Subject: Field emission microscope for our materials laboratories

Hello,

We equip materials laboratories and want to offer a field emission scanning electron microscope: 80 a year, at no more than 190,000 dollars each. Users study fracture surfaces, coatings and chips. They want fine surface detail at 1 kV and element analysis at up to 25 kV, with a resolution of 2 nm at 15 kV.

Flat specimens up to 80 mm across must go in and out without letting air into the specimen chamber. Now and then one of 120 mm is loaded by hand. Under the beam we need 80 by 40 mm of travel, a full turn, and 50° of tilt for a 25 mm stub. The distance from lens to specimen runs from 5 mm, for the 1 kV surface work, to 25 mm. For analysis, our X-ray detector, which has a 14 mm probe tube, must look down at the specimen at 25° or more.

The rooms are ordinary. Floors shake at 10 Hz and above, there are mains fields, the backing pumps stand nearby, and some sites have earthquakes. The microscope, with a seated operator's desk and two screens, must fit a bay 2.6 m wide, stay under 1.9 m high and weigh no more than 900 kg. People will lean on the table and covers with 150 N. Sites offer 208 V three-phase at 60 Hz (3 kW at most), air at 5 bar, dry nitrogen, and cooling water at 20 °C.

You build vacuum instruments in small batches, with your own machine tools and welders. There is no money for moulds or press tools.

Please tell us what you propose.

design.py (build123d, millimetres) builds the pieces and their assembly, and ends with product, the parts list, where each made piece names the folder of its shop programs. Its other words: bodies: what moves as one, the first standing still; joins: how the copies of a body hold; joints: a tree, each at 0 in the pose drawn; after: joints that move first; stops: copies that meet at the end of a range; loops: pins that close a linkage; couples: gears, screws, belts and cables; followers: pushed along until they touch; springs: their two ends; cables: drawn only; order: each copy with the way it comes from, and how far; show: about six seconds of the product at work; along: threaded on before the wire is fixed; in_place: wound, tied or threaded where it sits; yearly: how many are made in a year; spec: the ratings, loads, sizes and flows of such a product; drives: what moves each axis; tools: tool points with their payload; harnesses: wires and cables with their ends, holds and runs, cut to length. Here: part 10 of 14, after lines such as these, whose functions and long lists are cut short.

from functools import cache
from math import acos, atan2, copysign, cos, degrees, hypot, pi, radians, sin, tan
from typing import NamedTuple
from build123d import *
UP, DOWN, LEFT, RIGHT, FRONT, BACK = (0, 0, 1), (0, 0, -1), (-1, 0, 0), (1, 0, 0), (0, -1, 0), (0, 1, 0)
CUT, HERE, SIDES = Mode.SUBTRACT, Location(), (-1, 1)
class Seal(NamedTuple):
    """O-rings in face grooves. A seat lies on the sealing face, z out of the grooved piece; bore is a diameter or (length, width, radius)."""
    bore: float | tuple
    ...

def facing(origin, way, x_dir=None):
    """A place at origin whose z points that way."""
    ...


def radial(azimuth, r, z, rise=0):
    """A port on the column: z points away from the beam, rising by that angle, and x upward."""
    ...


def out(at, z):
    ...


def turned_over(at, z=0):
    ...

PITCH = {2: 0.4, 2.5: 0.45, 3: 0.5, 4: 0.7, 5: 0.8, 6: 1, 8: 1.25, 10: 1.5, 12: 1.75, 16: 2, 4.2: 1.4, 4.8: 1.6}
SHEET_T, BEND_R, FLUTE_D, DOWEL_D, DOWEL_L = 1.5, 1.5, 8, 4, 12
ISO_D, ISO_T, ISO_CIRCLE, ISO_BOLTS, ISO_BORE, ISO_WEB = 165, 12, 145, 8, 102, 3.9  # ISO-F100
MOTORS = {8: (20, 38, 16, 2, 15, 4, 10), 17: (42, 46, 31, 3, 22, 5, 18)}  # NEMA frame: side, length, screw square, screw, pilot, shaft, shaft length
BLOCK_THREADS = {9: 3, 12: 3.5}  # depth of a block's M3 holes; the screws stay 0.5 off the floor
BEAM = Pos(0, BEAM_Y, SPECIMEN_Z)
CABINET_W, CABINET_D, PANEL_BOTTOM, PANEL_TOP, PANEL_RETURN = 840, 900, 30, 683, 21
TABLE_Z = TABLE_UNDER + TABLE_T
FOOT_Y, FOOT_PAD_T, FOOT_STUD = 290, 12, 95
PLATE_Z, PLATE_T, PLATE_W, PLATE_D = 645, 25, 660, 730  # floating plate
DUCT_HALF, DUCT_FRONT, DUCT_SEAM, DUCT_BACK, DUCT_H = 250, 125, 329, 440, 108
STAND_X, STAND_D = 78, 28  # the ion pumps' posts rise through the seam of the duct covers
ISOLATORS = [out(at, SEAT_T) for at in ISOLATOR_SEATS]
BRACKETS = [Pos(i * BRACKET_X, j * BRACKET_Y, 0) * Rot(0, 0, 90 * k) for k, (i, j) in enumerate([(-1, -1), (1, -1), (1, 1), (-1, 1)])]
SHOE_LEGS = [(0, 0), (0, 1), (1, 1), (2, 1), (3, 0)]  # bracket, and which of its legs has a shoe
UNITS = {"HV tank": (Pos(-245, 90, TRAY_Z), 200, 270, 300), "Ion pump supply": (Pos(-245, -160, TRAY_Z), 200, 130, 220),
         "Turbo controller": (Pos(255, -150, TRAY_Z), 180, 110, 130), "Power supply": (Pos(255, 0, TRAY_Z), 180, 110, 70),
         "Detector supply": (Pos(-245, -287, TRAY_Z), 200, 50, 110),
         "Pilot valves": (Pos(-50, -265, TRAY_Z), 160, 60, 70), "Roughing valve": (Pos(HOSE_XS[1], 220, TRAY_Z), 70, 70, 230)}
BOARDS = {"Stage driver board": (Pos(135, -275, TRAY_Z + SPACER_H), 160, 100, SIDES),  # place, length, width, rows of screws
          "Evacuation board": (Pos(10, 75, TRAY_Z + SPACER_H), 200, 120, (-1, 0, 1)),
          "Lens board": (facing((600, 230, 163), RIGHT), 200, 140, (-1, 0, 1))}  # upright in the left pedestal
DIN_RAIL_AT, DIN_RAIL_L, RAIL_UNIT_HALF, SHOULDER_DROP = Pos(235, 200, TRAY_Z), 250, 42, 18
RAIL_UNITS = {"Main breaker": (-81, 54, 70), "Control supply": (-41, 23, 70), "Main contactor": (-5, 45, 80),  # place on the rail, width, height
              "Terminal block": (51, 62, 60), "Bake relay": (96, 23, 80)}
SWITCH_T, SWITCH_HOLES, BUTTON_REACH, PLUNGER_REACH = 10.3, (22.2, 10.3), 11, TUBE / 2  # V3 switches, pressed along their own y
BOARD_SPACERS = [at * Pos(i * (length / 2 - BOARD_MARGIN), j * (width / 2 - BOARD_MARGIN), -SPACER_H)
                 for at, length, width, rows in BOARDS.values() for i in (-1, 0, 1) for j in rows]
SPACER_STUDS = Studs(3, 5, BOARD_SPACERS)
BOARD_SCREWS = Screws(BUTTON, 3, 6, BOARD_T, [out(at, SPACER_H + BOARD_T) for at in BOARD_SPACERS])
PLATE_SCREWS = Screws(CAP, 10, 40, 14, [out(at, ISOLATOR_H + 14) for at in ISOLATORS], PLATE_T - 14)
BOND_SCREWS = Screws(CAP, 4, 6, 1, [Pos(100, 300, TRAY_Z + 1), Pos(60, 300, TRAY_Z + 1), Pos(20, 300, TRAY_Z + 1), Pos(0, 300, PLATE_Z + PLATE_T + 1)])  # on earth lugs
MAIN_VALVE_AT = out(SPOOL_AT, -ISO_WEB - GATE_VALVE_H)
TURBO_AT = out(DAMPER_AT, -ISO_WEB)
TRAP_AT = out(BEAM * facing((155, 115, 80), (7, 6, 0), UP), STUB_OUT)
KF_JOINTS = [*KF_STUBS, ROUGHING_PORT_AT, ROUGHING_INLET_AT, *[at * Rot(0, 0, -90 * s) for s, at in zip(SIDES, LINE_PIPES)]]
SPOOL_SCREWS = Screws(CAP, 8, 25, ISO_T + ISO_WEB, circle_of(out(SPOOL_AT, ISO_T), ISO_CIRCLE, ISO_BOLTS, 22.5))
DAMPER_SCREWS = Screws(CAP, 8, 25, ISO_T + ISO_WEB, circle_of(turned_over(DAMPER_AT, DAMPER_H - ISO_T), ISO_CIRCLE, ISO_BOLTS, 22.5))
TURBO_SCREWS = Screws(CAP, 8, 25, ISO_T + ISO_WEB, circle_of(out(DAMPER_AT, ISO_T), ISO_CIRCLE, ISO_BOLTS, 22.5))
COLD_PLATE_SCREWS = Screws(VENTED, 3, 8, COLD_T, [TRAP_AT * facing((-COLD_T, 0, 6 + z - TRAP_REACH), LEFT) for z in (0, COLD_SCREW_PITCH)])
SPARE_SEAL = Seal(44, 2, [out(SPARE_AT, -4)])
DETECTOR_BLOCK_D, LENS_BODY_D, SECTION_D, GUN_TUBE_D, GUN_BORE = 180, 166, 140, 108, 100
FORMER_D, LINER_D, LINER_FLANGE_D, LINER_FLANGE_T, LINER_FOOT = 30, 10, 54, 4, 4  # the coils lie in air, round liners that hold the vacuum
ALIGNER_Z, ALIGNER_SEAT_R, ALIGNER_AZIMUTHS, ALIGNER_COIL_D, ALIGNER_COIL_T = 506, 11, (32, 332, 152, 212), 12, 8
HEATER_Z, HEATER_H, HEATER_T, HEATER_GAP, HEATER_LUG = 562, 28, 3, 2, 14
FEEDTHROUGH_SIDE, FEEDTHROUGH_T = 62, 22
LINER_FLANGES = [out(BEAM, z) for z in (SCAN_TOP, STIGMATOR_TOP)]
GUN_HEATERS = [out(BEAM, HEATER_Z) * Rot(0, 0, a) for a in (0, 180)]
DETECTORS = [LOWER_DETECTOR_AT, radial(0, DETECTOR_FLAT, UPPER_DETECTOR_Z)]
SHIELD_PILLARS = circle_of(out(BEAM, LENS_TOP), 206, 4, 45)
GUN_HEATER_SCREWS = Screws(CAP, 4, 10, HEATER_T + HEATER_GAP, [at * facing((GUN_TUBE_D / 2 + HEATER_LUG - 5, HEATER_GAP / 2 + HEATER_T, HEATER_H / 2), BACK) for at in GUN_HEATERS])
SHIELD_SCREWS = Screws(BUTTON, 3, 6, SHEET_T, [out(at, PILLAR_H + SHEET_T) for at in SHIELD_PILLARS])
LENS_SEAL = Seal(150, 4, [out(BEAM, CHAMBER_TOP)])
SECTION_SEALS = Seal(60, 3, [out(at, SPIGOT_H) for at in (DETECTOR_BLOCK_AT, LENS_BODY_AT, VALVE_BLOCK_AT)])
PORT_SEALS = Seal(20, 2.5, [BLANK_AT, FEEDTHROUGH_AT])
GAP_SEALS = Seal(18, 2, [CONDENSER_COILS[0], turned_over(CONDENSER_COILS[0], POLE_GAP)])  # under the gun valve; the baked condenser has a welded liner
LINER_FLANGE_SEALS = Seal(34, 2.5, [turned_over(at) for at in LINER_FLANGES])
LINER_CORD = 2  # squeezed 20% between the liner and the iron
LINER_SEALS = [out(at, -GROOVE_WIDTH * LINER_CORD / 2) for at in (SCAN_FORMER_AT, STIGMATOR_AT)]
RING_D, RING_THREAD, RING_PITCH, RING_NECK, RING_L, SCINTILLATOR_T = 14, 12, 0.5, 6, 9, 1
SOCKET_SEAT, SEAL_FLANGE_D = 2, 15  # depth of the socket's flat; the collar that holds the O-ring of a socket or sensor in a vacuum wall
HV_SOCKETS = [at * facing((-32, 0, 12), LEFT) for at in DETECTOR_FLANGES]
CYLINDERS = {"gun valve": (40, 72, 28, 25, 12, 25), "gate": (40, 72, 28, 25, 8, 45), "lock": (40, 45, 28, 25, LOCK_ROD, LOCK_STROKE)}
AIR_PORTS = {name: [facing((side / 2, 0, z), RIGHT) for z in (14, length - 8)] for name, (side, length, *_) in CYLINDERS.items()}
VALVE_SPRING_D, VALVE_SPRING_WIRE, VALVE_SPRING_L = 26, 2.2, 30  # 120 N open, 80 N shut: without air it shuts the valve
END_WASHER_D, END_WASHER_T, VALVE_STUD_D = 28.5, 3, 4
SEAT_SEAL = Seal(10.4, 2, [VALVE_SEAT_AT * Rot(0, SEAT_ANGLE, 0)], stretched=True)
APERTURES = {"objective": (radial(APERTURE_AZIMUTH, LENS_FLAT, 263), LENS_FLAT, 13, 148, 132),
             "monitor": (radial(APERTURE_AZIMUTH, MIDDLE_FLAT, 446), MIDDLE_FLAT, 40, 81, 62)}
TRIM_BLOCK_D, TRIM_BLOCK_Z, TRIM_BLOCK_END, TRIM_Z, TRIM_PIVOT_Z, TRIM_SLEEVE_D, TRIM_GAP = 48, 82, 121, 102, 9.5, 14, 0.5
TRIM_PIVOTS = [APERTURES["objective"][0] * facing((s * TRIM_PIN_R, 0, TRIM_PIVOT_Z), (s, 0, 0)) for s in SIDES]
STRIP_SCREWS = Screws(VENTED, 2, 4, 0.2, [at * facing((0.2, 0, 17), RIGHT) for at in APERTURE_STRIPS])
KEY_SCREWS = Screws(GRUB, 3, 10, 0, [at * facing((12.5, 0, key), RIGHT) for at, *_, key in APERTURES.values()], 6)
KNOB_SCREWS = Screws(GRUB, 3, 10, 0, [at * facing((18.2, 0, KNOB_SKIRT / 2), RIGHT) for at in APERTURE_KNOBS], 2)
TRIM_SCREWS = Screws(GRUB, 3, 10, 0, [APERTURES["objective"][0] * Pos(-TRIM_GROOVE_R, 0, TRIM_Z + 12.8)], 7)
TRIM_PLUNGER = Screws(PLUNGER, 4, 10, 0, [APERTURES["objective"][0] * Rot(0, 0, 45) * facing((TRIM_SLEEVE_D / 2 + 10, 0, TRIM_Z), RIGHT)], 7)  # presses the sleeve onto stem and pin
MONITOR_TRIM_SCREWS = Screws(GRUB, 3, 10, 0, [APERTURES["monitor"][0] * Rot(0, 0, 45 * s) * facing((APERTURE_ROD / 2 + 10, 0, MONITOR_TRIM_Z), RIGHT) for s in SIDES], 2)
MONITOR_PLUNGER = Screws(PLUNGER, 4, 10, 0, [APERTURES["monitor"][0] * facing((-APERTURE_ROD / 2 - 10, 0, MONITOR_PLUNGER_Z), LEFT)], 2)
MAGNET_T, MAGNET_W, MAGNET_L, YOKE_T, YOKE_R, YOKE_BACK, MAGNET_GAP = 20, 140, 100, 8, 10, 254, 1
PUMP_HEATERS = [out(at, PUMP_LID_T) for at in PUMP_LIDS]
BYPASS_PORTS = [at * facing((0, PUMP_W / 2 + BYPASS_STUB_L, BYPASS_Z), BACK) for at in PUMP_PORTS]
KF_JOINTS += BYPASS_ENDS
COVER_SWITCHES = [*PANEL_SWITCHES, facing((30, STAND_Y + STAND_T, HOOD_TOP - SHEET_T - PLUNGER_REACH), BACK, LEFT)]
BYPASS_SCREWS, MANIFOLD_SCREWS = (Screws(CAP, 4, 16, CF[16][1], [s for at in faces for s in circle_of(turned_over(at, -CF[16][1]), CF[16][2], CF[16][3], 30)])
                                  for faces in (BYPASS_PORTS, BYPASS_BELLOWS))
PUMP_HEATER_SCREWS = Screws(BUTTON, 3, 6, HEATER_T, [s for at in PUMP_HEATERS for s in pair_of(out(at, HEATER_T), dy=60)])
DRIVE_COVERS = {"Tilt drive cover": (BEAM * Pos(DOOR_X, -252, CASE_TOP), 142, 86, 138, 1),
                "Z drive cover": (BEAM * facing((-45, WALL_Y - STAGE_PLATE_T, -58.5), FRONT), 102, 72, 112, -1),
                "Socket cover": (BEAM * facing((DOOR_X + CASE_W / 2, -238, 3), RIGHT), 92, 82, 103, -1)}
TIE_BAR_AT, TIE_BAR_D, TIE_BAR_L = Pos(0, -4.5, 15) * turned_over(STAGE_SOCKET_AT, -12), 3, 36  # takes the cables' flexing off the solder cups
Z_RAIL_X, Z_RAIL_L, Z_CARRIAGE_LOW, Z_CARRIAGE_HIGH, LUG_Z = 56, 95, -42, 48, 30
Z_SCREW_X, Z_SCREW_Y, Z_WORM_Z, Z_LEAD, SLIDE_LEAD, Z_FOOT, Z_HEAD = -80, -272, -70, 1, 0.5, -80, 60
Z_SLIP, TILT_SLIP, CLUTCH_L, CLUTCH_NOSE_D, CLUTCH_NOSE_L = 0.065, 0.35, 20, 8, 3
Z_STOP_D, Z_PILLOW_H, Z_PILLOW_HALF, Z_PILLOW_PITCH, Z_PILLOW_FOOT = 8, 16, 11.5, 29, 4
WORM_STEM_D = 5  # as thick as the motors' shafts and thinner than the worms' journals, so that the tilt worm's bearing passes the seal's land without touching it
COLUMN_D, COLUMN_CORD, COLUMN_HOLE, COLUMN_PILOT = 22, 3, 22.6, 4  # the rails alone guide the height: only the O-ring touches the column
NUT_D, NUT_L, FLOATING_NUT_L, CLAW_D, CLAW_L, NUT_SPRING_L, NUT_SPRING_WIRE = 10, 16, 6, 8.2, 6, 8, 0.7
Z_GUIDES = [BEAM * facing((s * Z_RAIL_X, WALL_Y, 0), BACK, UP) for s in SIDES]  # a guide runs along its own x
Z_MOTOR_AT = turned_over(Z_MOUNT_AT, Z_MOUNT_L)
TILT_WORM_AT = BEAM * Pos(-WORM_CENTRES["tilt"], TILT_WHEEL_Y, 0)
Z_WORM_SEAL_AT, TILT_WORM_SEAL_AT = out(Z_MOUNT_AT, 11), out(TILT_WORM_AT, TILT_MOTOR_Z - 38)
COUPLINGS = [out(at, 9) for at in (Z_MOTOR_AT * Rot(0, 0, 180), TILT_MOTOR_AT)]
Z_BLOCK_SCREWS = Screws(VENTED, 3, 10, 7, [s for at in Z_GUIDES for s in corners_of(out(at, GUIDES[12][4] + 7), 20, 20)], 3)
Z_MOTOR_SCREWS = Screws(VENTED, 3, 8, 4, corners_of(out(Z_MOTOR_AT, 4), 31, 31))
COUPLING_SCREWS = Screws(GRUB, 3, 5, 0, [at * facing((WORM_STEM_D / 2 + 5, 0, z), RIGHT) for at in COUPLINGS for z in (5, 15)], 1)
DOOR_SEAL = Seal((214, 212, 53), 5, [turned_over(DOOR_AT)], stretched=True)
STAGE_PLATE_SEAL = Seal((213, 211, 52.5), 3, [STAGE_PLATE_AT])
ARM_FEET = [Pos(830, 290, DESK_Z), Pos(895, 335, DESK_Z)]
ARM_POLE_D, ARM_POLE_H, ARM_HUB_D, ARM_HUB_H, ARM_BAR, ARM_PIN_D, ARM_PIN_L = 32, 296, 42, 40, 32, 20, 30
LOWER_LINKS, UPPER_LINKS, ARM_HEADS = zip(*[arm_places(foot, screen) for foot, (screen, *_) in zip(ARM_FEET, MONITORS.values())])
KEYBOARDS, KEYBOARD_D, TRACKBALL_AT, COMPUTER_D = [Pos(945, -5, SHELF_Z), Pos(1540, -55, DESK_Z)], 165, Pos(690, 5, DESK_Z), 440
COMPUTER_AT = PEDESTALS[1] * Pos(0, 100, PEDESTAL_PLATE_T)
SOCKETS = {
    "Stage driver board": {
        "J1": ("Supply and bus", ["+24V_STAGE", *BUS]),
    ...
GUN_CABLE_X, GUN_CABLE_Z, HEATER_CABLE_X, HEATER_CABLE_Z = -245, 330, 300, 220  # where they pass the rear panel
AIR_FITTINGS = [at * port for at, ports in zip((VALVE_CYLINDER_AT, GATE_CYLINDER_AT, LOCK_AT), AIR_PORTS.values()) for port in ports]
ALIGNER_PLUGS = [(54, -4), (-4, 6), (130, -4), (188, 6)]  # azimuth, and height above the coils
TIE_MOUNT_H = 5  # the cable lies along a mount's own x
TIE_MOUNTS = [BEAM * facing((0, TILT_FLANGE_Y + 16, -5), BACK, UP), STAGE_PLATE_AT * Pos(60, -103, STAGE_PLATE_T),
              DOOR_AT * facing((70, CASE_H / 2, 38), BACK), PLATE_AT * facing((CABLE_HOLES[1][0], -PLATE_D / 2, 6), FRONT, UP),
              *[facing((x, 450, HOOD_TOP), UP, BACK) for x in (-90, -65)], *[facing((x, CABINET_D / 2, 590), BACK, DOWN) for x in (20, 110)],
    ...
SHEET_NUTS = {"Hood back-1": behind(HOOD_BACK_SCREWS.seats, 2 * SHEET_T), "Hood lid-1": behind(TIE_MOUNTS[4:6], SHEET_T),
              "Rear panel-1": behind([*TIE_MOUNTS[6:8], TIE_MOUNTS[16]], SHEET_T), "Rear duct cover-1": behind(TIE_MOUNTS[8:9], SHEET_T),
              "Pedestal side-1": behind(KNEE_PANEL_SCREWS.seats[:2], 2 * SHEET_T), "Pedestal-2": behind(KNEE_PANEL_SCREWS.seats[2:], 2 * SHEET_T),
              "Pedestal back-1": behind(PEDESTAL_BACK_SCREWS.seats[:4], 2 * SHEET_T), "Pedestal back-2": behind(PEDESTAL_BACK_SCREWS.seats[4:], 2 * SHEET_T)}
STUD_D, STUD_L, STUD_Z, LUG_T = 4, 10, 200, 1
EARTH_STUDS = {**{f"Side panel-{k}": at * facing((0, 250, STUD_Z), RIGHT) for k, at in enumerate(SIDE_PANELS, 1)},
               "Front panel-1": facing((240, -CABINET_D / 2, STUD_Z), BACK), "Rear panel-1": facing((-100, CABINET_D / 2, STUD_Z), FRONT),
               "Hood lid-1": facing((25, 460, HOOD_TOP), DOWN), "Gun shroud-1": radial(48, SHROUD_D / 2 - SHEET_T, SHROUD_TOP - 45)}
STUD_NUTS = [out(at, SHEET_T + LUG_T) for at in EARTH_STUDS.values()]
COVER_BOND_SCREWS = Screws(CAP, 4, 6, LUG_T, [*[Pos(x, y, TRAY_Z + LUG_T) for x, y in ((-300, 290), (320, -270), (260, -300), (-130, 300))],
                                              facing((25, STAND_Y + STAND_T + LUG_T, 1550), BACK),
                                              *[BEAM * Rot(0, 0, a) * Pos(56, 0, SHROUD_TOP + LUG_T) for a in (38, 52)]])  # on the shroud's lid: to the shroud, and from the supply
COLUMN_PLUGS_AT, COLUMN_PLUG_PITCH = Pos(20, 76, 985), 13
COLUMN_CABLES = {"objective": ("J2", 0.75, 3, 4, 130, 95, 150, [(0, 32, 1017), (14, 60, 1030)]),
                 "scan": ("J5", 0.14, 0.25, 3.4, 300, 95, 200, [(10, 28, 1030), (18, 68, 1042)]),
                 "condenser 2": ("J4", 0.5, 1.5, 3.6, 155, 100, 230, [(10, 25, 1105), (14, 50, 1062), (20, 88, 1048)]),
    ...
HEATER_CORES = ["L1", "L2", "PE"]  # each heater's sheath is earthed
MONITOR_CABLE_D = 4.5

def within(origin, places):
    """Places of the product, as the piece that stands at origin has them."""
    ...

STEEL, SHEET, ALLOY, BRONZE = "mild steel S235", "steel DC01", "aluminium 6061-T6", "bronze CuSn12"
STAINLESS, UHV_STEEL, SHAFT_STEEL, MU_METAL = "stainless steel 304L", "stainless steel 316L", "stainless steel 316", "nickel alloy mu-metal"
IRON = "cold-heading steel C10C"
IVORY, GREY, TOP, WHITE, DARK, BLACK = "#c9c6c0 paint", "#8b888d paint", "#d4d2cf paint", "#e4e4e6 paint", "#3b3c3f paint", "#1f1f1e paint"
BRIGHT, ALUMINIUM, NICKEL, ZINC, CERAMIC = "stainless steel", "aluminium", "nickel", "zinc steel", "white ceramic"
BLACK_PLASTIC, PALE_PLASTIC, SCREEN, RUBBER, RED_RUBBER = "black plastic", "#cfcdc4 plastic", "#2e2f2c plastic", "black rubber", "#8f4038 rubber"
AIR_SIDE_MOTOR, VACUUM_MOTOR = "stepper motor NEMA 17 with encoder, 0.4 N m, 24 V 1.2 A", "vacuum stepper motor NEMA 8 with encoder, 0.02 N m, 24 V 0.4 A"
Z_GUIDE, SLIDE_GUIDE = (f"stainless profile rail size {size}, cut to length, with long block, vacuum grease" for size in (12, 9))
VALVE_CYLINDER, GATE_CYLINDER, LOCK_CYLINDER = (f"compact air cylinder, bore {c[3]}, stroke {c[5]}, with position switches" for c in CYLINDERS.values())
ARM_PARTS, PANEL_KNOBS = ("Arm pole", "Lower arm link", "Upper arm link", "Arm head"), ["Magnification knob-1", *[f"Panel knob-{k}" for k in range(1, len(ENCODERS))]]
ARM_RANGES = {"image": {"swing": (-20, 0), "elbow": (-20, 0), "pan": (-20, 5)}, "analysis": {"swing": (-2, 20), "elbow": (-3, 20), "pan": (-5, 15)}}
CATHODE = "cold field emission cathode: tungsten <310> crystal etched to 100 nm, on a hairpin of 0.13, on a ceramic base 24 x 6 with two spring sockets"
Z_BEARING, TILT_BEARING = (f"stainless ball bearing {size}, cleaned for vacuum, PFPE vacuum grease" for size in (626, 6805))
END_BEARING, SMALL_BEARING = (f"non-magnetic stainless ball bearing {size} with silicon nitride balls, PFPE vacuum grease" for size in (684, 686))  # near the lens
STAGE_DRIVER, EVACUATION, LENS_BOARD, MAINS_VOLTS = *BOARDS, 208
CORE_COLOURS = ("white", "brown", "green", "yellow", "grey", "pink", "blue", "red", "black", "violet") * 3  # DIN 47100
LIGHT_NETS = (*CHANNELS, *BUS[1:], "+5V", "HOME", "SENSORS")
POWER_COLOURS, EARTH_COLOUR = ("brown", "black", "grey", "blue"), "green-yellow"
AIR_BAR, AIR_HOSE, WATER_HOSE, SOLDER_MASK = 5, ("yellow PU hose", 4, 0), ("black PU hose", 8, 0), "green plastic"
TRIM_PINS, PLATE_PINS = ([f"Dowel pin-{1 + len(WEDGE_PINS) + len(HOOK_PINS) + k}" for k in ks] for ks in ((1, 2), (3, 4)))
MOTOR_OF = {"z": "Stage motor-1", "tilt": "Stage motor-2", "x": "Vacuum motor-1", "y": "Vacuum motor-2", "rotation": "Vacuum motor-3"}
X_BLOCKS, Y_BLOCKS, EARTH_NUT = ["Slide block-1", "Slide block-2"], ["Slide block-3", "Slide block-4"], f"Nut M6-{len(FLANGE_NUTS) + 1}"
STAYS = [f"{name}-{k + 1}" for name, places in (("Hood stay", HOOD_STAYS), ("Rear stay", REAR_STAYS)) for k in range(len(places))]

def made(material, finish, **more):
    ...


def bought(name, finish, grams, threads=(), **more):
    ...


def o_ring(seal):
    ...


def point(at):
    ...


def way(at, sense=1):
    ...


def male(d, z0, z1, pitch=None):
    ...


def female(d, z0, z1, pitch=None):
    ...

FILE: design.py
def sockets(origin, mouths, d, depth, pitch=None):
    return [{"male": False, "d": d, "pitch": pitch or PITCH[d], "from": point(at), "to": point(out(at, -depth))} for at in within(origin, mouths)]


def tapped(origin, screws, count=None, depth=None):
    """The threads that the first screws of a set find in a bought unit."""
    return sockets(origin, [out(at, -screws.grip) for at in screws.seats[:count]], screws.d, depth or screws.length - screws.grip + 1)


def rod_thread(name):
    seat = APERTURES[name][3]
    return male(6, seat + 4, seat + 26)


def copies(name, places):
    return [f"{name}-{k + 1}" for k in range(len(places))]


def pair(name, k):
    return [f"{name}-{2 * k - 1}", f"{name}-{2 * k}"]


def all_to(name, places, other, how):
    return [[copy, other, how] for copy in copies(name, places)]


def each_to(name, other, count, how):
    return [[f"{name}-{k}", f"{other}-{k}", how] for k in range(1, count + 1)]


def sheet_nuts(sheet):
    """That copy's nuts, with their places."""
    nuts = [(holder, at) for holder, seats in SHEET_NUTS.items() for at in seats]
    return [(f"Sheet nut-{k}", at) for k, (holder, at) in enumerate(nuts, 1) if holder == sheet]


def pressed_into(name, housings):
    return [[f"{name}-{k}", housing, "press"] for k, housing in enumerate(housings, 1)]


def joint(name, kind, on, at, travel=None, **more):
    return {"name": name, "type": kind, "on": on, "moves": name, "at": point(at), "axis": way(at), **({"range": list(travel)} if travel else {}), **more}


def arm_joints(k, arm):
    names, pivots = [f"{arm} {hinge}" for hinge in ARM_RANGES[arm]], [places[k - 1] for places in (LOWER_LINKS, UPPER_LINKS, ARM_HEADS)]
    return [joint(name, "hinge", on, at, travel, holds_by=[f"{fixed}-{k}", f"{moving}-{k}"])
            for name, on, at, travel, fixed, moving in zip(names, ["frame", *names], pivots, ARM_RANGES[arm].values(), ARM_PARTS, ARM_PARTS[1:])]


def stops(name, copy, ends):
    return [{"joint": name, "at": at, "between": [copy, other]} for at, other in ends.items()]


def couple(follows, drive, ratio, *between):
    return {"follows": follows, "drive": drive, "ratio": ratio, "between": list(between)}


def motor_drive(name, rated, peak, speed):
    return {"joint": name, "by": [MOTOR_OF[name], MOTOR_OF[name].replace("-", " shaft-")], "rated": rated, "peak": peak, "speed": speed, "brake": False}


def air_drive(name, cylinder, speed):
    _, _, _, piston, rod, _ = CYLINDERS[name.removeprefix("stage ")]
    pull, push = (round(AIR_BAR / 10 * pi / 4 * area) for area in (piston ** 2 - rod ** 2, piston ** 2))
    return {"joint": name, "by": [f"{cylinder}-1", f"{cylinder} rod-1"], "rated": pull, "peak": push, "speed": speed, "brake": False}


def end(on, by, at, **more):
    return {"on": on, "by": by, "at": point(at), "out": way(at), **more}


def jacket_end(at, along):
    return {"by": "strip", "at": list(at), "along": list(along)}


def hold(at, along, **more):
    return {"at": list(at), "along": list(along), **more}


def tied(k, bundle):
    at = TIE_MOUNTS[k - 1] * facing((0, 0, TIE_MOUNT_H + bundle / 2), RIGHT)
    return hold(point(at), way(at), tie=f"Tie mount-{k}")


def on_tie_bar(side, bundle):
    return hold(point(Pos(0, side * (TIE_BAR_D + bundle) / 2, 0) * out(TIE_BAR_AT, TIE_BAR_L - 4)), (-0.6, 0, 0.8), tie="Stage socket-1")


def run(first, length, points, last):
    return [first, length, *map(list, points), last]


def ready_made(kind, d, amps, first, last):
    return {"kind": kind, "d": d, "from": first, "to": last, **({"amps": amps} if amps else {})}


def multicore(nets, size, amps, first, last, kind="grey cable", pins=None, **more):
    """A core for each net, from those pins (or 1 onward) to pins 1 onward."""
    colours = [EARTH_COLOUR if net == "PE" else colour for net, colour in zip(nets, POWER_COLOURS if "PE" in nets else CORE_COLOURS)]
    cores = [[net, str(pins[k] if pins else k + 1), str(k + 1), colour, 0 if net == "PE" else min(amps, 0.03) if net.endswith(LIGHT_NETS) else amps]
             for k, (net, colour) in enumerate(zip(nets, colours))]
    return {"kind": f"{len(nets)}x{size} {kind}", "from": first, "to": last, "cores": cores, **more}

def straight(name, first, legs, **more):
    """A harness without branches. A leg is its cut length, its way and the hold that it reaches; the last reaches the other end."""
    places = [*(f"tie {k}" for k in range(1, len(legs))), "b"]
    via = [item for (length, points, _), place in zip(legs, places) for item in (length, *map(list, points), place)]
    return {"name": name, "ends": {"a": first, "b": legs[-1][2]}, "holds": {place: leg[2] for place, leg in zip(places, legs[:-1])}, "runs": [["a", *via]], **more}


def cable(name, kind, d, amps, first, *legs, **more):
    return straight(name, first, legs, cables=[ready_made(kind, d, amps, "a", "b")], **more)


def loom(name, kinds, heads, join, trunk, part, tails, **more):
    """Lines that are tied together from the hold "join" to the hold "part". Heads and tails are legs as in straight(); the trunk is a cut length and a way."""
    heads, tails = ({f"{side} {k}": leg for k, leg in enumerate(legs, 1)} for side, legs in (("a", heads), ("b", tails)))
    return {"name": name, "ends": {place: leg[2] for place, leg in (heads | tails).items()}, "holds": {"join": join, "part": part},
            "runs": [*[run(place, *leg[:2], "join") for place, leg in heads.items()], {"via": run("join", *trunk, "part"), "cover": "ties"},
                     *[run("part", *leg[:2], place) for place, leg in tails.items()]],
            "cables": [ready_made(*kind, first, last) for kind, first, last in zip(kinds, heads, tails)], **more}


def on_fitting(k):
    return end(f"Air fitting-{k}", "fitting", out(AIR_FITTINGS[k - 1], 30))


def on_board(board, ref, **more):
    return {"board": f"{board}-1", "ref": ref, "keyed": "coloured housings", **more}


def board_cores(board, ref, size, amps, first, last, **more):
    return multicore(SOCKETS[board][ref][1], size, amps, first, last, **more)


def control_cable(ref, size, amps, *legs, after="@equipment tray", threaded=False, **more):
    """From a socket of the evacuation board to what it serves."""
    return straight(SOCKETS[EVACUATION][ref][0], on_board(EVACUATION, ref, fitted_in_place=threaded), legs,
                    cables=[board_cores(EVACUATION, ref, size, amps, "a", "b", **more)], after=after)


def terminals(name, x, side, z, pitch):
    """A row of clamps in the front (-1) or rear (1) face of a unit on the rail."""
    return end(f"{name}-1", "ferrule", DIN_RAIL_AT * facing((RAIL_UNITS[name][0] + x, side * RAIL_UNIT_HALF, z), (0, side, 0)), row=list(RIGHT), pitch=pitch)


def outlet_cable(name, phases, watts, clamps, *legs, after="@equipment tray"):
    cores = multicore([f"L{phase}" for phase in phases] + ["PE"], 1, round(watts / MAINS_VOLTS, 1), "a", "b", "black cable")
    return straight(f"{name} mains", terminals("Terminal block", *clamps, 6.2), legs, cables=[cores], after=after)


def phase_wires(first, last):
    return [[f"L{k}", f"{first}.{k}", f"{last}.{k}", f"4 mm2 {colour}", 8] for k, colour in enumerate(POWER_COLOURS[:3], 1)]


def cover_earth(k, toward, length, points, stud_toward):
    """Long enough to lean the cover aside."""
    sheet, seat = list(EARTH_STUDS)[k], COVER_BOND_SCREWS.seats[k]
    lugs = [{"on": copy, "by": f"ring M{d}", "at": point(out(at, -LUG_T / 2)), "out": list(to), "row": way(at)}
            for copy, d, at, to in ((COVER_BOND_SCREWS.copies[k], COVER_BOND_SCREWS.d, seat, toward), (f"Stud nut-{k + 1}", STUD_D, STUD_NUTS[k], stud_toward))]
    return straight(f"{sheet.replace('-', ' ')} earth", lugs[0], [(length, points, lugs[1])], wires=[earth_wire("a", "b")])


def earth_lug(k, toward):
    seat = out(BOND_SCREWS.seats[k], -BOND_SCREWS.grip).position
    return end(BOND_SCREWS.copies[k], f"ring M{BOND_SCREWS.d}", facing(seat, toward, UP), row=list(UP))


def earth_wire(first, last):
    return ["PE", f"{first}.1", f"{last}.1", f"4 mm2 {EARTH_COLOUR}"]


def on_computer(by, x, z):
    return end("Computer-1", by, COMPUTER_AT * facing((x, COMPUTER_D / 2, z), BACK))


def unit_side(name, by, side, y, z, **more):
    at, length, _, _ = UNITS[name]
    return end(f"{name}-1", by, at * facing((side * length / 2, y, z), (side, 0, 0)), row=list(BACK), **more)


def isolator_port(k, toward):
    return end(f"Air isolator-{k}", "fitting", out(ISOLATORS[k - 1] * facing((0, 0, 30), toward), 56))


def stage_cores(nets, size, amps, last, **more):
    return multicore(nets, size, amps, "socket", last, "PTFE flex cable", [SOCKETS[STAGE_DRIVER]["J2"][1].index(net) + 1 for net in nets], **more)


def home_cores(axis):
    return stage_cores(["+24V_SENSORS", "GND", f"{axis[0].upper()}_HOME"], 0.06, 0.01, f"{axis} home", d=1.5)


def strip_wire(net, pin, last):
    return [net, f"jacket.{pin}", last, f"0.14 mm2 {CORE_COLOURS[pin - 1]}", 0.05]


def to_desk(lane):
    """Out through the right grommet, along the floor and into the right pedestal."""
    return [(HEATER_CABLE_X + lane, 400, HEATER_CABLE_Z - 8), (HEATER_CABLE_X + lane, 490, HEATER_CABLE_Z - 8), (430, 550 + lane, 10), (1500, 550 + lane, 10),
            (COMPUTER_AT.position.X + 3 * lane, 480, 110)]


def open_end(at, toward, **more):
    return {"by": "open", "at": list(at), "out": list(toward), **more}


def on_unit(name, by, x, y=0, **more):
    at, _, _, height = UNITS[name]
    return end(f"{name}-1", by, at * Pos(x, y, height), **more)


def motor_lead(axis, at, frame, side):
    half, length = MOTORS[frame][0] / 2, MOTORS[frame][1]
    return end(MOTOR_OF[axis], "lead", facing(out(at, 8 - length).position + Vector(side) * half, side))


def on_gun_heater(k, azimuth, z=HEATER_H):
    return end(f"Gun heater-{k}", "lead", GUN_HEATERS[k - 1] * Rot(0, 0, azimuth) * facing(((GUN_TUBE_D + HEATER_T) / 2 + 0.5, 0, z), UP if z else DOWN))


def on_pump_heater(k, x):
    return end(f"Pump heater-{k}", "lead", PUMP_HEATERS[k - 1] * facing((x, MAGNET_W / 2, 7), BACK))


def switch_lead(k, side):
    return end(f"Cover switch-{k}", "lead", COVER_SWITCHES[k - 1] * facing((14 * side, -3 * side, SWITCH_T / 2), (side, 0, 0)))


def on_post(z):
    return hold((STAND_X, DUCT_SEAM + STAND_D / 2 + 2, z), UP, tie="Stand post-2")


def on_pole(k, azimuth, height):
    return hold(point(ARM_FEET[k - 1] * Rot(0, 0, azimuth) * Pos((ARM_POLE_D + MONITOR_CABLE_D) / 2, 0, height)), UP, tie=f"Arm pole-{k}")


def heater_link(k, first, *leg):
    return straight(f"Heater link {k}", first, [leg], cables=[multicore(HEATER_CORES, 0.5, 3, "a", "b", "white PTFE cable", d=3.6)], after="@ion pumps")


def column_plug(name, toward, **more):
    """The inline pairs hang one behind another."""
    pins = len(SOCKETS[LENS_BOARD][COLUMN_CABLES[name][0]][1])
    at = COLUMN_PLUGS_AT * Pos(0, COLUMN_PLUG_PITCH * list(COLUMN_CABLES).index(name), 0)
    return {"by": f"Micro-Fit 2x{(pins + 1) // 2}", "at": point(at), "out": list(toward), "row": list(RIGHT), "keyed": "coloured housings", **more}


def aligner_plug(k, sense, **more):
    """Each coil's inline pair lies against the column, between its bore and the back."""
    azimuth, rise = ALIGNER_PLUGS[k - 1]
    toward = azimuth + sense * copysign(90, 90 - azimuth)
    return {"by": "PicoBlade 2", "at": point(radial(azimuth, SECTION_D / 2 + 8, ALIGNER_Z + rise)), "out": way(radial(toward, 1, 0)), "row": list(UP), "keyed": "lengths", **more}


def column_cores(name, first, last):
    ref, size, amps, d, *_ = COLUMN_CABLES[name]
    return board_cores(LENS_BOARD, ref, size, amps, first, last, kind="grey PTFE cable", d=d)


def column_lead(name, first):
    leg = *COLUMN_CABLES[name][-2:], column_plug(name, UP, fitted_in_place=True, mates=f"Column.{name}")
    return straight(f"Column {name}", first, [leg], cables=[column_cores(name, "b", "a")], after="@lens supply")


def through_duct(x):
    return [(x, y, TABLE_Z + 6) for y in (DUCT_FRONT, DUCT_SEAM, CABINET_D / 2)]


def down_duct(x):
    return [(x, DUCT_FRONT, TABLE_Z + 22), (x, 190, TABLE_Z), (x, 215, PLATE_Z), (x + copysign(60, x), 160, PLATE_Z - 55)]


def put(names, toward, travel, then=None, last=None):
    if then:
        return {"put": names, "path": [[travel * v for v in toward], list(then), *([list(last)] if last else [])]}
    return {"put": names, "from": list(toward), "travel": travel}


def put_along(name, places, travel, names=None):
    """Each copy goes in along its own axis; those that point the same way share a step."""
    steps = {}
    for copy, at in zip(names or copies(name, places), places):
        steps.setdefault(tuple(way(at)), []).append(copy)
    return [put(together, toward, travel) for toward, together in steps.items()]


def fasten(screws):
    return put_along(None, screws.seats, screws.length + screws.sunk + 1, screws.copies)


def fasten_aside(screws, axis, aside, only=slice(None), last=None):
    """Where there is no room behind them, screws are brought in from the side that looks away from that axis."""
    steps = []
    for copy, at in list(zip(screws.copies, screws.seats))[only]:
        away = at.position - out(axis, (axis.inverse() * at).position.Z).position
        steps.append(put([copy], way(at), screws.length + screws.sunk + 1, then=[round(v, 3) for v in away.normalized() * aside], last=last))
    return steps


def singly(steps):
    return [{**step, "put": [copy]} for step in steps for copy in step["put"]]


def board_steps(name):
    at, length, width, _ = BOARDS[name]
    own = [k for k, seat in enumerate(within(at, BOARD_SCREWS.seats)) if seat.position.length < hypot(length, width) / 2]
    return [put(names, way(at), 30) for names in ([f"Board spacer-{k + 1}" for k in own], [f"{name}-1"], [BOARD_SCREWS.copies[k] for k in own])]


def bearing_step(name, k, toward, travel=100):
    return put([f"{name}-{k}", f"{name} ring-{k}"], toward, travel)


def screwed_in(step, lead, at):
    """A worm or its wheel winds itself along the other's teeth."""
    return {**step, "lead": lead, "at": point(at)}


def guide_steps(axis, toward):
    blocks = {"X": X_BLOCKS, "Y": Y_BLOCKS, "Z": copies("Z block", Z_GUIDES)}[axis]
    return [put([f"{axis} rail-{k}", carriage], toward, 40) for k, carriage in enumerate(blocks, 1)]


def detector_steps(k, socket):
    at, pieces = DETECTORS[k - 1], ("Scintillator ring", "Collector bush", "Collector sleeve", "Scintillator", "Scintillator cap")
    inner = [put([f"Detector flange-{k}"], UP, 50), put([f"Rod seal-{3 + k}"], way(HV_SOCKETS[k - 1]), 30), put([socket], way(HV_SOCKETS[k - 1]), 30),
             put([f"Small seal-{len(LINER_SEALS) + k}"], way(at), 30), put([f"Light guide-{k}"], way(at), 110),
             *[put([f"{piece}-{k}"], way(at, -1), 110) for piece in pieces], put([f"Flange seal-{len(LINER_FLANGES) + k}"], way(at, -1), 110)]
    return [{"group": f"detector {k}", "steps": inner}, put([f"@detector {k}"], way(at), 400)]


def former_steps(k, name, coils, liner, *lining):
    return [put([f"Small seal-{k}"], UP, 100),
            {"group": f"former {k}", "steps": [put([f"{name} former-1"], UP, 50), *[step for coil in coils.items() for step in put_along(*coil, 15)]]},
            put([f"@former {k}"], UP, 100),
            {"group": f"liner {k}", "steps": [put([f"Liner flange-{k}"], UP, 50), put([liner], DOWN, 10), *lining, put([f"Flange seal-{k}"], DOWN, 100)]},
            put([f"@liner {k}"], UP, 150)]


def condenser_steps(k):
    stack = ("Bore seal-2", "Condenser gap ring-1", "Bore seal-1", "Pole plate-1") if k == 1 else ("Condenser gap ring-2", "Pole plate-2", "Condenser liner-1")
    return [put([copy], DOWN, 60) for copy in (f"Condenser coil-{k}", *stack)]


def ion_pump_steps(k):
    return [{"group": f"cell pack {k}", "steps": [put([f"Pump lid-{k}"], UP, 50), put(pair("Anode standoff", k), FRONT, 30), put([f"Pump anode-{k}"], FRONT, 30)]},
            {"group": f"magnet {k}", "steps": [put([f"Pump yoke-{k}"], UP, 50), put(pair("Pump magnet", k), FRONT, 120)]},
            {"group": f"ion pump {k}", "steps": [
                put([f"Pump front-{k}"], UP, 50), put([f"Port neck-{k + 2}"], FRONT, 30), put([f"Pump body-{k}"], BACK, 30), put(pair("Pump cathode", k), BACK, 140),
                put([f"@cell pack {k}"], BACK, 140), put([f"Pump feedthrough-{k}"], LEFT, 40),
                *[put([f"Bypass {piece}-{k}"], RIGHT, 20) for piece in ("stub", "gasket", "valve")], *fasten_aside(BYPASS_SCREWS, BYPASS_PORTS[k - 1], 60, slice(6 * k - 6, 6 * k)),
                put([f"Pump heater-{k}"], BACK, 20), put(PUMP_HEATER_SCREWS.copies[2 * k - 2:2 * k], BACK, 20), put([f"@magnet {k}"], BACK, 150)]},
            put([f"@ion pump {k}"], FRONT, 300)]


def aperture_steps(k, name):
    at, title = APERTURES[name][0], name.title()
    if name == "objective":
        guide = [put(["Sleeve seal-2"], way(at, -1), 30), put(["Aperture sleeve-1"], way(at), TRIM_BLOCK_END), *put_along(None, TRIM_PIVOTS, 30, TRIM_PINS),
                 put(["Trim knob-1"], DOWN, 30), *fasten(TRIM_SCREWS), *fasten(TRIM_PLUNGER)]
        inner, strip = ("Rod seal-3", "Bore seal-3", "Objective aperture rod-1"), "Aperture strip-1"
    else:
        guide = [put(["Monitor feedthrough-1"], UP, 20)]
        inner, strip = ("Monitor bellows-1", "Monitor aperture rod-1", "Monitor insulator-1", "Monitor strip holder-1", "Monitor seal-1"), "Monitor strip-1"
    return [{"group": f"{name} aperture", "steps": [
        put([f"{title} aperture body-1"], UP, 50), *guide, *[put([copy], way(at, -1), 200) for copy in inner],
        put([strip], UP, 40), put([STRIP_SCREWS.copies[k - 1], KEY_SCREWS.copies[k - 1]], UP, 40),
        *(fasten(MONITOR_TRIM_SCREWS) + fasten(MONITOR_PLUNGER) if name == "monitor" else []),
        put([f"Aperture knob-{k}"], way(at), 40), put([KNOB_SCREWS.copies[k - 1]], UP, 30)]},
        put([f"@{name} aperture"], way(at), 600)]


def cover_steps(name):
    at, _, _, height, side = DRIVE_COVERS[name]
    steps = [put([f"{name}-1"], UP, 50), put([f"{name} plate-1"], way(at * facing((0, 0, 0), (0, side, 0))), 20)]
    return [{"group": name.lower(), "steps": steps}, put([f"@{name.lower()}"], way(at), height + 10)]


def clinch_steps(sheet):
    steps = [put([nut], way(at), 5) for nut, at in sheet_nuts(sheet)]
    if sheet in EARTH_STUDS:
        k, at = list(EARTH_STUDS).index(sheet) + 1, EARTH_STUDS[sheet]
        steps += [put([f"Earth stud-{k}"], way(at, -1), STUD_L + 2), put([f"Stud nut-{k}"], way(at), STUD_L + 2)]
    return steps


def clinched(sheet, toward, travel):
    """The sheet gets its nuts on the bench."""
    return [{"group": sheet.lower(), "steps": [put([sheet], UP, 50), *clinch_steps(sheet)]}, put([f"@{sheet.lower()}"], toward, travel)]


def stay_steps(k, at):
    return [{"group": f"hood stay {k}", "steps": [put([STAYS[k - 1]], UP, 50), put([f"Stay nut-{k}"], way(at), 5)]},
            put([f"@hood stay {k}"], RIGHT if at.position.X > 0 else LEFT, 100)]


def tie_mount_steps(*mounts):
    return [put([f"Tie mount-{k}"], way(TIE_MOUNTS[k - 1]), 20) for k in mounts]


def side_panel_steps(k, at):
    steps = [put([f"Side panel-{k}"], UP, 50), *clinch_steps(f"Side panel-{k}"), put([f"Panel latch-{k}"], way(at), 40), put([f"Lock nut M20-{k}"], way(at, -1), 40)]
    return [{"group": f"side panel {k}", "steps": steps}, put([f"@side panel {k}"], way(at), 250)]


def bracket_steps(k):
    shoes = [put([f"Bracket shoe-{n}"], DOWN, 20) for n, (bracket, _) in enumerate(SHOE_LEGS, 1) if bracket == k]
    return [{"group": f"bracket {k + 1}", "steps": [put([f"Floor bracket-{k + 1}"], UP, 50), *shoes]},
            put([f"@bracket {k + 1}"], way(BRACKETS[k] * facing((0, 0, 0), (-1, -1, 0), UP)), 150)]


def clamp_steps(*joints):
    """The two halves of a KF clamp close from either side."""
    return [put([f"{half}-{k}"], way(KF_JOINTS[k - 1] * Rot(0, 90, 0), s), 24, then=way(KF_JOINTS[k - 1] * Rot(-90, 0, 0), 80))
            for k in joints for half, s in (("KF clamp jaw", 1), ("KF clamp", -1))]


def pedestal_steps(k):
    low, high, side = 2 * k - 1, 2 * k, f"Pedestal side-{k}"
    return [{"group": f"pedestal {k}", "steps": [put([f"Pedestal-{k}"], UP, 50), *clinch_steps(f"Pedestal-{k}"),
                                                 *(clinched(side, RIGHT, 20) if side in SHEET_NUTS else [put([side], RIGHT, 20)]),
                                                 put([f"Pedestal plate-{low}"], DOWN, 20), put([f"Pedestal plate-{high}"], UP, 20),
                                                 put([f"Pedestal plinth-{low}", f"Pedestal plinth-{high}"], DOWN, 20)]},
            put([f"@pedestal {k}"], DOWN, 750)]


PIECES = {
    # Cabinet frame
    "Base rail": made(STEEL, GREY),
    "Cross rail": made(STEEL, GREY),
    "Foot pad": made(STEEL, GREY),
    "Frame post": made(STEEL, GREY),
    "Isolator beam": made(STEEL, GREY),
    "Isolator seat": made(STEEL, GREY),
    "Top rail": made(STEEL, GREY),
    "Levelling foot": bought("levelling foot M16 x 70, base 50", ZINC, 300, male(16, 26, FOOT_STUD)),
    "Equipment tray": made(STEEL, ZINC),
    "HV tank": bought("gun supply module 0.5 to 30 kV, extraction 6.5 kV and flashing, 24 V 60 W", ZINC, 24000),
    "Ion pump supply": bought("ion pump supply, 3 x 5 kV, 208 V 100 W", ZINC, 6000),
    "Turbo controller": bought("turbo pump controller 208 V 250 W", DARK, 2500),
    "Power supply": bought("power supply 208 V to 24 V 480 W", ALUMINIUM, 1400),
    "Detector supply": bought("detector supply module, 2 x 10 kV, 2 x 1 kV, 2 x 300 V, the lift tube's 2 kV and the filter's 500 V and 0.2 A, with video buffers, 24 V 15 W", ALUMINIUM, 1200),
    "Pilot valves": bought("manifold of eight 5/2 solenoid pilot valves 24 V 1 W", ALUMINIUM, 1000),
    "Roughing valve": bought("block of three air-driven valves: chamber roughing DN25, airlock roughing and venting, shut by springs", ALUMINIUM, 1800),
    "Board spacer": bought("hexagon spacer M3 x 10, male and female", NICKEL, 1.7,
                           male(SPACER_STUDS.d, -SPACER_STUDS.length, 0) + tapped(BOARD_SPACERS[0], BOARD_SCREWS, 1), material="brass C360"),
    "Stage driver board": made("FR4", SOLDER_MASK),
    "Evacuation board": made("FR4", SOLDER_MASK),
    "DIN rail": bought(f"top hat rail 35 x 7.5 x {DIN_RAIL_L}", ZINC, 85),
    "Main breaker": bought("circuit breaker and isolator, 3 poles, 208 V 20 A", PALE_PLASTIC, 350),
    "Main contactor": bought("contactor, 3 poles and a holding contact, 25 A, coil 24 V", PALE_PLASTIC, 380),
    "Terminal block": bought("rail distribution block, 3 poles and earth, with five outlets fused at 6.3 A", "grey plastic", 260),
    "Control supply": bought("rail power supply 208 V to 24 V 15 W", PALE_PLASTIC, 90),
    "Bake relay": bought("rail relay, 2 poles, 250 V 8 A, coil 24 V", PALE_PLASTIC, 90),
    "Air isolator": bought("self-levelling air isolator, 150 kg at 4 bar, 2 Hz", BLACK, 1800, tapped(ISOLATORS[0], PLATE_SCREWS, 1)),
    "Floating plate": made(STEEL, GREY),
    # Table and chamber
    "Table top": made("MDF", TOP),
    "Right table top": made("MDF", TOP),
    "Table bearer": made(STEEL, GREY),
    "Duct pillar": made(ALLOY, ALUMINIUM),
    "Grommet": bought("soft cable grommet 50", "white plastic", 20, material="TPE"),
    "Earth plate": made(STEEL, WHITE),
    "Chamber": made(STEEL, IVORY, inside=NICKEL),
    "Spare port boss": made(STEEL, IVORY, inside=NICKEL),
    "Port stub": made(STAINLESS, BRIGHT),
    "Chamber floor": made(STAINLESS, BRIGHT),
    "Pump spool": made(STAINLESS, BRIGHT),
    "Roughing stub": made(STAINLESS, BRIGHT),
    "Floor seal": bought("O-ring 305 x 4 FKM", RUBBER, 22, material="rubber FKM"),
    "Pump ring": bought("ISO100 ring with FKM O-ring", ALUMINIUM, 45),
    "Main valve": bought("air-driven gate valve ISO-F100, shut by spring", BRIGHT, 7000, tapped(MAIN_VALVE_AT, SPOOL_SCREWS) + tapped(MAIN_VALVE_AT, DAMPER_SCREWS)),
    "Pump damper": bought("bellows vibration damper ISO-F100", BRIGHT, 3000),
    "Turbo pump": bought("turbomolecular pump 300 l/s ISO-F100, 250 W", ALUMINIUM, 7500, tapped(TURBO_AT, TURBO_SCREWS)),
    "KF ring": bought("KF25 ring with FKM O-ring", BRIGHT, 8),
    "KF clamp": bought("KF25 clamp", ALUMINIUM, 40),
    "KF clamp jaw": bought("KF25 clamp", ALUMINIUM, 30),
    "Cold trap": bought("liquid nitrogen flask 0.25 l with cold finger, KF25", BRIGHT, 900, tapped(turned_over(TRAP_AT, ISO_WEB), COLD_PLATE_SCREWS)),
    "Roughing line": bought("corrugated stainless hose KF25 x 600", BRIGHT, 400),
    "Cold plate": made("copper", "copper"),
    "Chamber port seal": o_ring(SPARE_SEAL),
    "Spare port blank": made(STAINLESS, BRIGHT),
    "Camera flange": made(ALLOY, ALUMINIUM),
    "Chamber camera": bought("infrared chamber camera 12 V 2 W, sealed M20 x 1", DARK, 120, male(20, 0, 12, 1)),
    "Door switch": bought("sealed V3 interlock switch with lead, 24 V 3 A", BLACK_PLASTIC, 12),
    "Cover switch": bought("sealed V3 interlock switch with long plunger and lead, 24 V 3 A", BLACK_PLASTIC, 15),
    # Column
    "Lens seal": o_ring(LENS_SEAL),
    "Objective yoke": made(IRON, NICKEL),
    "Objective gap ring": made(BRONZE, "bronze"),
    "Objective pole": made(IRON, NICKEL),
    "Objective coil": made("copper winding", "copper"),
    "Scan former": made("PEEK", "tan plastic"),
    "Scan coil": made("copper winding", "copper"),
    "Lower scan coil": made("copper winding", "copper"),
    "Aligner coil": made("copper winding", "copper"),
    "Liner tube": made("phosphor bronze", "bronze"),
    "Stigmator former": made("PEEK", "tan plastic"),
    "Stigmator coil": made("copper winding", "copper"),
    "Upper liner": made("phosphor bronze", "bronze"),
    "Liner flange": made("phosphor bronze", "bronze"),
    "Small seal": o_ring(Seal(LINER_D, LINER_CORD, [])),
    "Flange seal": o_ring(LINER_FLANGE_SEALS),
    "Filter core": made(IRON, NICKEL),
    "Lift tube": made(UHV_STEEL, BRIGHT),
    "Lift spacer": made("PEEK", "tan plastic"),
    "Filter coil": made("copper winding", "copper"),
    "Gallery lid": made(STAINLESS, BRIGHT),
    "Bore seal": o_ring(GAP_SEALS),
    "Section seal": o_ring(SECTION_SEALS),
    "Detector block": made(STAINLESS, BRIGHT),
    "Condenser coil": made("copper winding", "copper"),
    "Condenser gap ring": made(BRONZE, "bronze"),
    "Pole plate": made(IRON, NICKEL),
    "Condenser liner": made(UHV_STEEL, BRIGHT),
    "Lens body": made(IRON, NICKEL),
    "Shield pillar": bought("hexagon spacer M3 x 38.5, male and female", NICKEL, 8, male(3, -6, 0) + tapped(SHIELD_PILLARS[0], SHIELD_SCREWS, 1)),
    "Objective shield": made(MU_METAL, IVORY),
    "Pipe plate": made(MU_METAL, NICKEL),
    "Column shield": made(MU_METAL, IVORY),
    "Column band": made(ALLOY, "#2458a8 paint"),
    "Port neck": made(UHV_STEEL, BRIGHT),
    "Valve block": made(UHV_STEEL, BRIGHT),
    "Valve neck": made(UHV_STEEL, BRIGHT),
    "Metal seal": bought("silver-plated metal C-ring 60 x 2", BRIGHT, 3),
    "Fixed aperture": made("molybdenum", BRIGHT),
    "Condenser yoke": made(IRON, NICKEL),
    "Middle chamber": made(UHV_STEEL, BRIGHT),
    # Gun
    "Gun chamber": made(UHV_STEEL, BRIGHT),
    "Gun neck": made(UHV_STEEL, BRIGHT),
    "Second anode": made("molybdenum", BRIGHT),
    "Anode heater": bought("sheathed ring heater 24 V 60 W for ultra-high vacuum", BRIGHT, 40, material="stainless steel 316L"),
    "Heater feedthrough": bought("weldable ceramic feedthrough with plug, 2 poles, 10 A", CERAMIC, 25, material=UHV_STEEL),
    "Gun heater": bought("half of a band heater 108 x 28, 208 V 120 W, with thermostat and thermal fuse", BRIGHT, 95,
                         sockets(GUN_HEATERS[0], [out(GUN_HEATER_SCREWS.seats[1], -GUN_HEATER_SCREWS.grip)], 4, HEATER_T)),
    "Gun gasket": bought("CF100 gasket", "copper", 58, material="copper OFHC"),
    "Gun flange": made(UHV_STEEL, BRIGHT),
    "Gun bellows": bought("edge-welded bellows 316L, 70 x 56 x 14, with weld rings, 0.6 of offset", BRIGHT, 35, material=UHV_STEEL),
    "Gun head": made(UHV_STEEL, BRIGHT),
    "Insulator sleeve": made("nickel alloy Kovar", BRIGHT),
    "Gun insulator": made("ceramic Al2O3", CERAMIC),
    "Emitter cap": made("nickel alloy Kovar", BRIGHT),
    "Pin insulator": made("ceramic Al2O3", CERAMIC),
    "Emitter pin": made("nickel alloy Kovar", BRIGHT),
    "Emitter": bought(CATHODE, CERAMIC, 11),
    "First anode": made("molybdenum", BRIGHT),
    "HV plug": bought("potted high-voltage plug, two sockets and a ring contact, 30 kV", BRIGHT, 600),
    # Gun valve
    "Neck gasket": bought("CF40 gasket", "copper", 13, material="copper OFHC"),
    "Valve seat": made(UHV_STEEL, BRIGHT),
    "Seat seal": {**o_ring(SEAT_SEAL), "material": "rubber FFKM"},
    "Valve mount": made(UHV_STEEL, BRIGHT),
    "Valve bellows": made(UHV_STEEL, BRIGHT),
    "Valve stem": made("phosphor bronze", "bronze"),
    "End washer": made(SHAFT_STEEL, BRIGHT),
    "Valve spring": made("spring steel", ZINC),
    "Valve cylinder": bought(VALVE_CYLINDER, ALUMINIUM, 230, sockets(HERE, AIR_PORTS["gun valve"], 5, 5)),

    "Valve cylinder rod": bought(VALVE_CYLINDER, BRIGHT, 60, male(VALVE_STUD_D, -VALVE_SPRING_L - END_WASHER_T - 8, -VALVE_SPRING_L)),
    "Valve end disc": made(ALLOY, ALUMINIUM),
    "Air fitting": bought("push-in fitting M5 for hose 4, with throttle", BLACK_PLASTIC, 8, male(5, -4, 0)),
    "Valve cover": made(MU_METAL, ALUMINIUM),
    # Ports and detectors
    "Port seal": o_ring(PORT_SEALS),
    "Column blank": made(STAINLESS, IVORY, inside=BRIGHT),  # the vacuum side is masked
    "Filter flange": made(STAINLESS, BRIGHT),
    "Filter feedthrough": bought("ceramic feedthrough, a rod and a pin, 3 kV, with two tags on its air side, sealed M12 x 1", CERAMIC, 25, male(12, 0, FEEDTHROUGH_T + 13, 1), material=STAINLESS),
    "Filter electrode": made(STAINLESS, BRIGHT),
    "Filter cover": made("aluminium 5052-H32", ALUMINIUM),
    "Water union": bought("water stem with compression union, M10 x 1, for hose 8", "blackened steel", 70, male(10, 0, 10, 1)),
    "Water washer": bought("copper sealing ring DIN 7603 A 10 x 14", "copper", 0.6, material="copper"),
    "Detector flange": made(STAINLESS, BRIGHT),
    "Light guide": made("quartz glass", "clear"),
    "Scintillator": bought("aluminised scintillator disc 10 x 1", ALUMINIUM, 0.3, material="glass"),
    "Scintillator ring": made(STAINLESS, BRIGHT, threads=male(RING_THREAD, 1, RING_NECK - 1, RING_PITCH)),
    "Scintillator cap": made(ALLOY, ALUMINIUM, threads=female(RING_THREAD, 0, RING_NECK - 1.5, RING_PITCH)),
    "Collector sleeve": made(STAINLESS, BRIGHT),
    "Collector bush": made("PEEK", "tan plastic"),
    "Detector elbow": made(ALLOY, ALUMINIUM),
    "Light bend": made("quartz glass", "clear"),
    "Photomultiplier": bought("head-on photomultiplier 28 with socket, 1 kV", BLACK_PLASTIC, 90, material="glass"),
    "Detector tube": made(ALLOY, ALUMINIUM),
    "Multiplier spring": made("stainless steel 304", BRIGHT),
    "Detector cap": made(ALLOY, BLACK),
    "Upper detector cap": made(ALLOY, BLACK),
    "Multiplier plug": bought("SHV bulkhead socket M10 x 1 with angled plug, 3.5 kV", NICKEL, 40, male(10, -8, 0, 1)),
    "Preamplifier": bought("video preamplifier and 1 kV converter in a can, 15 V 1.5 W", BLACK, 180, male(10, -8, 0, 1)),
    "Scintillator socket": bought("high-voltage socket with plug and ceramic nose, 12 kV and a pin for 300 V, M8 with O-ring collar", BRIGHT, 110, male(8, -10, -SOCKET_SEAT)),
    "Scintillator feedthrough": bought("potted feedthrough with lead and ceramic nose, 12 kV and a pin for 300 V, M8 with O-ring collar", BRIGHT, 9, male(8, -10, -SOCKET_SEAT)),
    # Stage
    "Stage case": made(ALLOY, IVORY, inside=ALUMINIUM),
    "Door shoe": made(BRONZE, NICKEL),
    "Door seal": o_ring(DOOR_SEAL),
    "Stage plate seal": o_ring(STAGE_PLATE_SEAL),
    "Column seal": o_ring(Seal(COLUMN_D, COLUMN_CORD, [])),
    "Stage plate": made(ALLOY, IVORY, inside=ALUMINIUM),  # the vacuum side is masked
    "Z stop pin": {"bought": f"ISO2338 {Z_STOP_D}x30"},
    "Z rail": bought(Z_GUIDE, BRIGHT, 62),
    "Z block": bought(Z_GUIDE, BRIGHT, 54, tapped(Z_GUIDES[0], Z_BLOCK_SCREWS, 4, BLOCK_THREADS[12])),
    "Worm seal": o_ring(Seal(6, 2, [Z_WORM_SEAL_AT])),
    "Tilt worm seal": o_ring(Seal(WORM_STEM_D, 2, [TILT_WORM_SEAL_AT])),
    "Slip clutch": bought(f"adjustable friction slip coupling 16 x 23, bores 5; set to {Z_SLIP} N m for Z and {TILT_SLIP} N m for the tilt", ALUMINIUM, 14,
                          sockets(COUPLINGS[0], COUPLING_SCREWS.seats[:2], 3, 5)),
    "Z motor mount": made(STAINLESS, BRIGHT),
    "Small bearing": bought(SMALL_BEARING, BRIGHT, 1.5),
    "Small bearing ring": bought(SMALL_BEARING, BRIGHT, 1),
    "Z bearing": bought(Z_BEARING, BRIGHT, 6),
    "Z bearing ring": bought(Z_BEARING, BRIGHT, 2.5),
    "Z worm": made(SHAFT_STEEL, BRIGHT),
    "Stage motor": bought(AIR_SIDE_MOTOR, BLACK, 380, tapped(Z_MOTOR_AT, Z_MOTOR_SCREWS)),
    "Stage motor shaft": bought(AIR_SIDE_MOTOR, BRIGHT, 9),
    "Z carriage": made(ALLOY, ALUMINIUM, threads=sockets(BEAM, [out(TILT_WORM_AT, Z_CARRIAGE_HIGH)], 20, Z_CARRIAGE_HIGH - LUG_Z, 1)),
    "Z nut": made(BRONZE, "bronze", threads=female(8, -13, 10, Z_LEAD)),
    "Tilt bearing": bought(TILT_BEARING, BRIGHT, 14),
    "Tilt bearing ring": bought(TILT_BEARING, BRIGHT, 8),
    "Tilt shaft": made(SHAFT_STEEL, BRIGHT),
    "Tilt wheel": made(BRONZE, "bronze"),
    "Dowel pin": {"bought": f"ISO2338 {DOWEL_D}x{DOWEL_L}", "finish": BRIGHT},
    "Tilt arm": made(ALLOY, ALUMINIUM),
    "Z lead screw": made(SHAFT_STEEL, BRIGHT, threads=male(8, -40, Z_HEAD, Z_LEAD)),
    "Z wheel": made(BRONZE, "bronze"),
    "Z pillow block": made(ALLOY, ALUMINIUM),
    "Tilt worm": made(SHAFT_STEEL, BRIGHT),
    "Tilt column": made(STAINLESS, BRIGHT, threads=male(20, LUG_Z, Z_CARRIAGE_HIGH - COLUMN_PILOT - 2, 1)),
    "Motor wall": made(ALLOY, ALUMINIUM),
    "End wall": made(ALLOY, ALUMINIUM),
    "Slide nut": made(BRONZE, "bronze", threads=female(6, 0, NUT_L, SLIDE_LEAD)),
    "Nut spring": made("stainless steel 304", BRIGHT),
    "Floating nut": made(BRONZE, "bronze", threads=female(6, 0, FLOATING_NUT_L, SLIDE_LEAD)),
    "End bearing": bought(END_BEARING, BRIGHT, 0.7),
    "End bearing ring": bought(END_BEARING, BRIGHT, 0.3),
    "Tilt cradle": made(STAINLESS, BRIGHT),
    "X rail": bought(SLIDE_GUIDE, BRIGHT, 58),
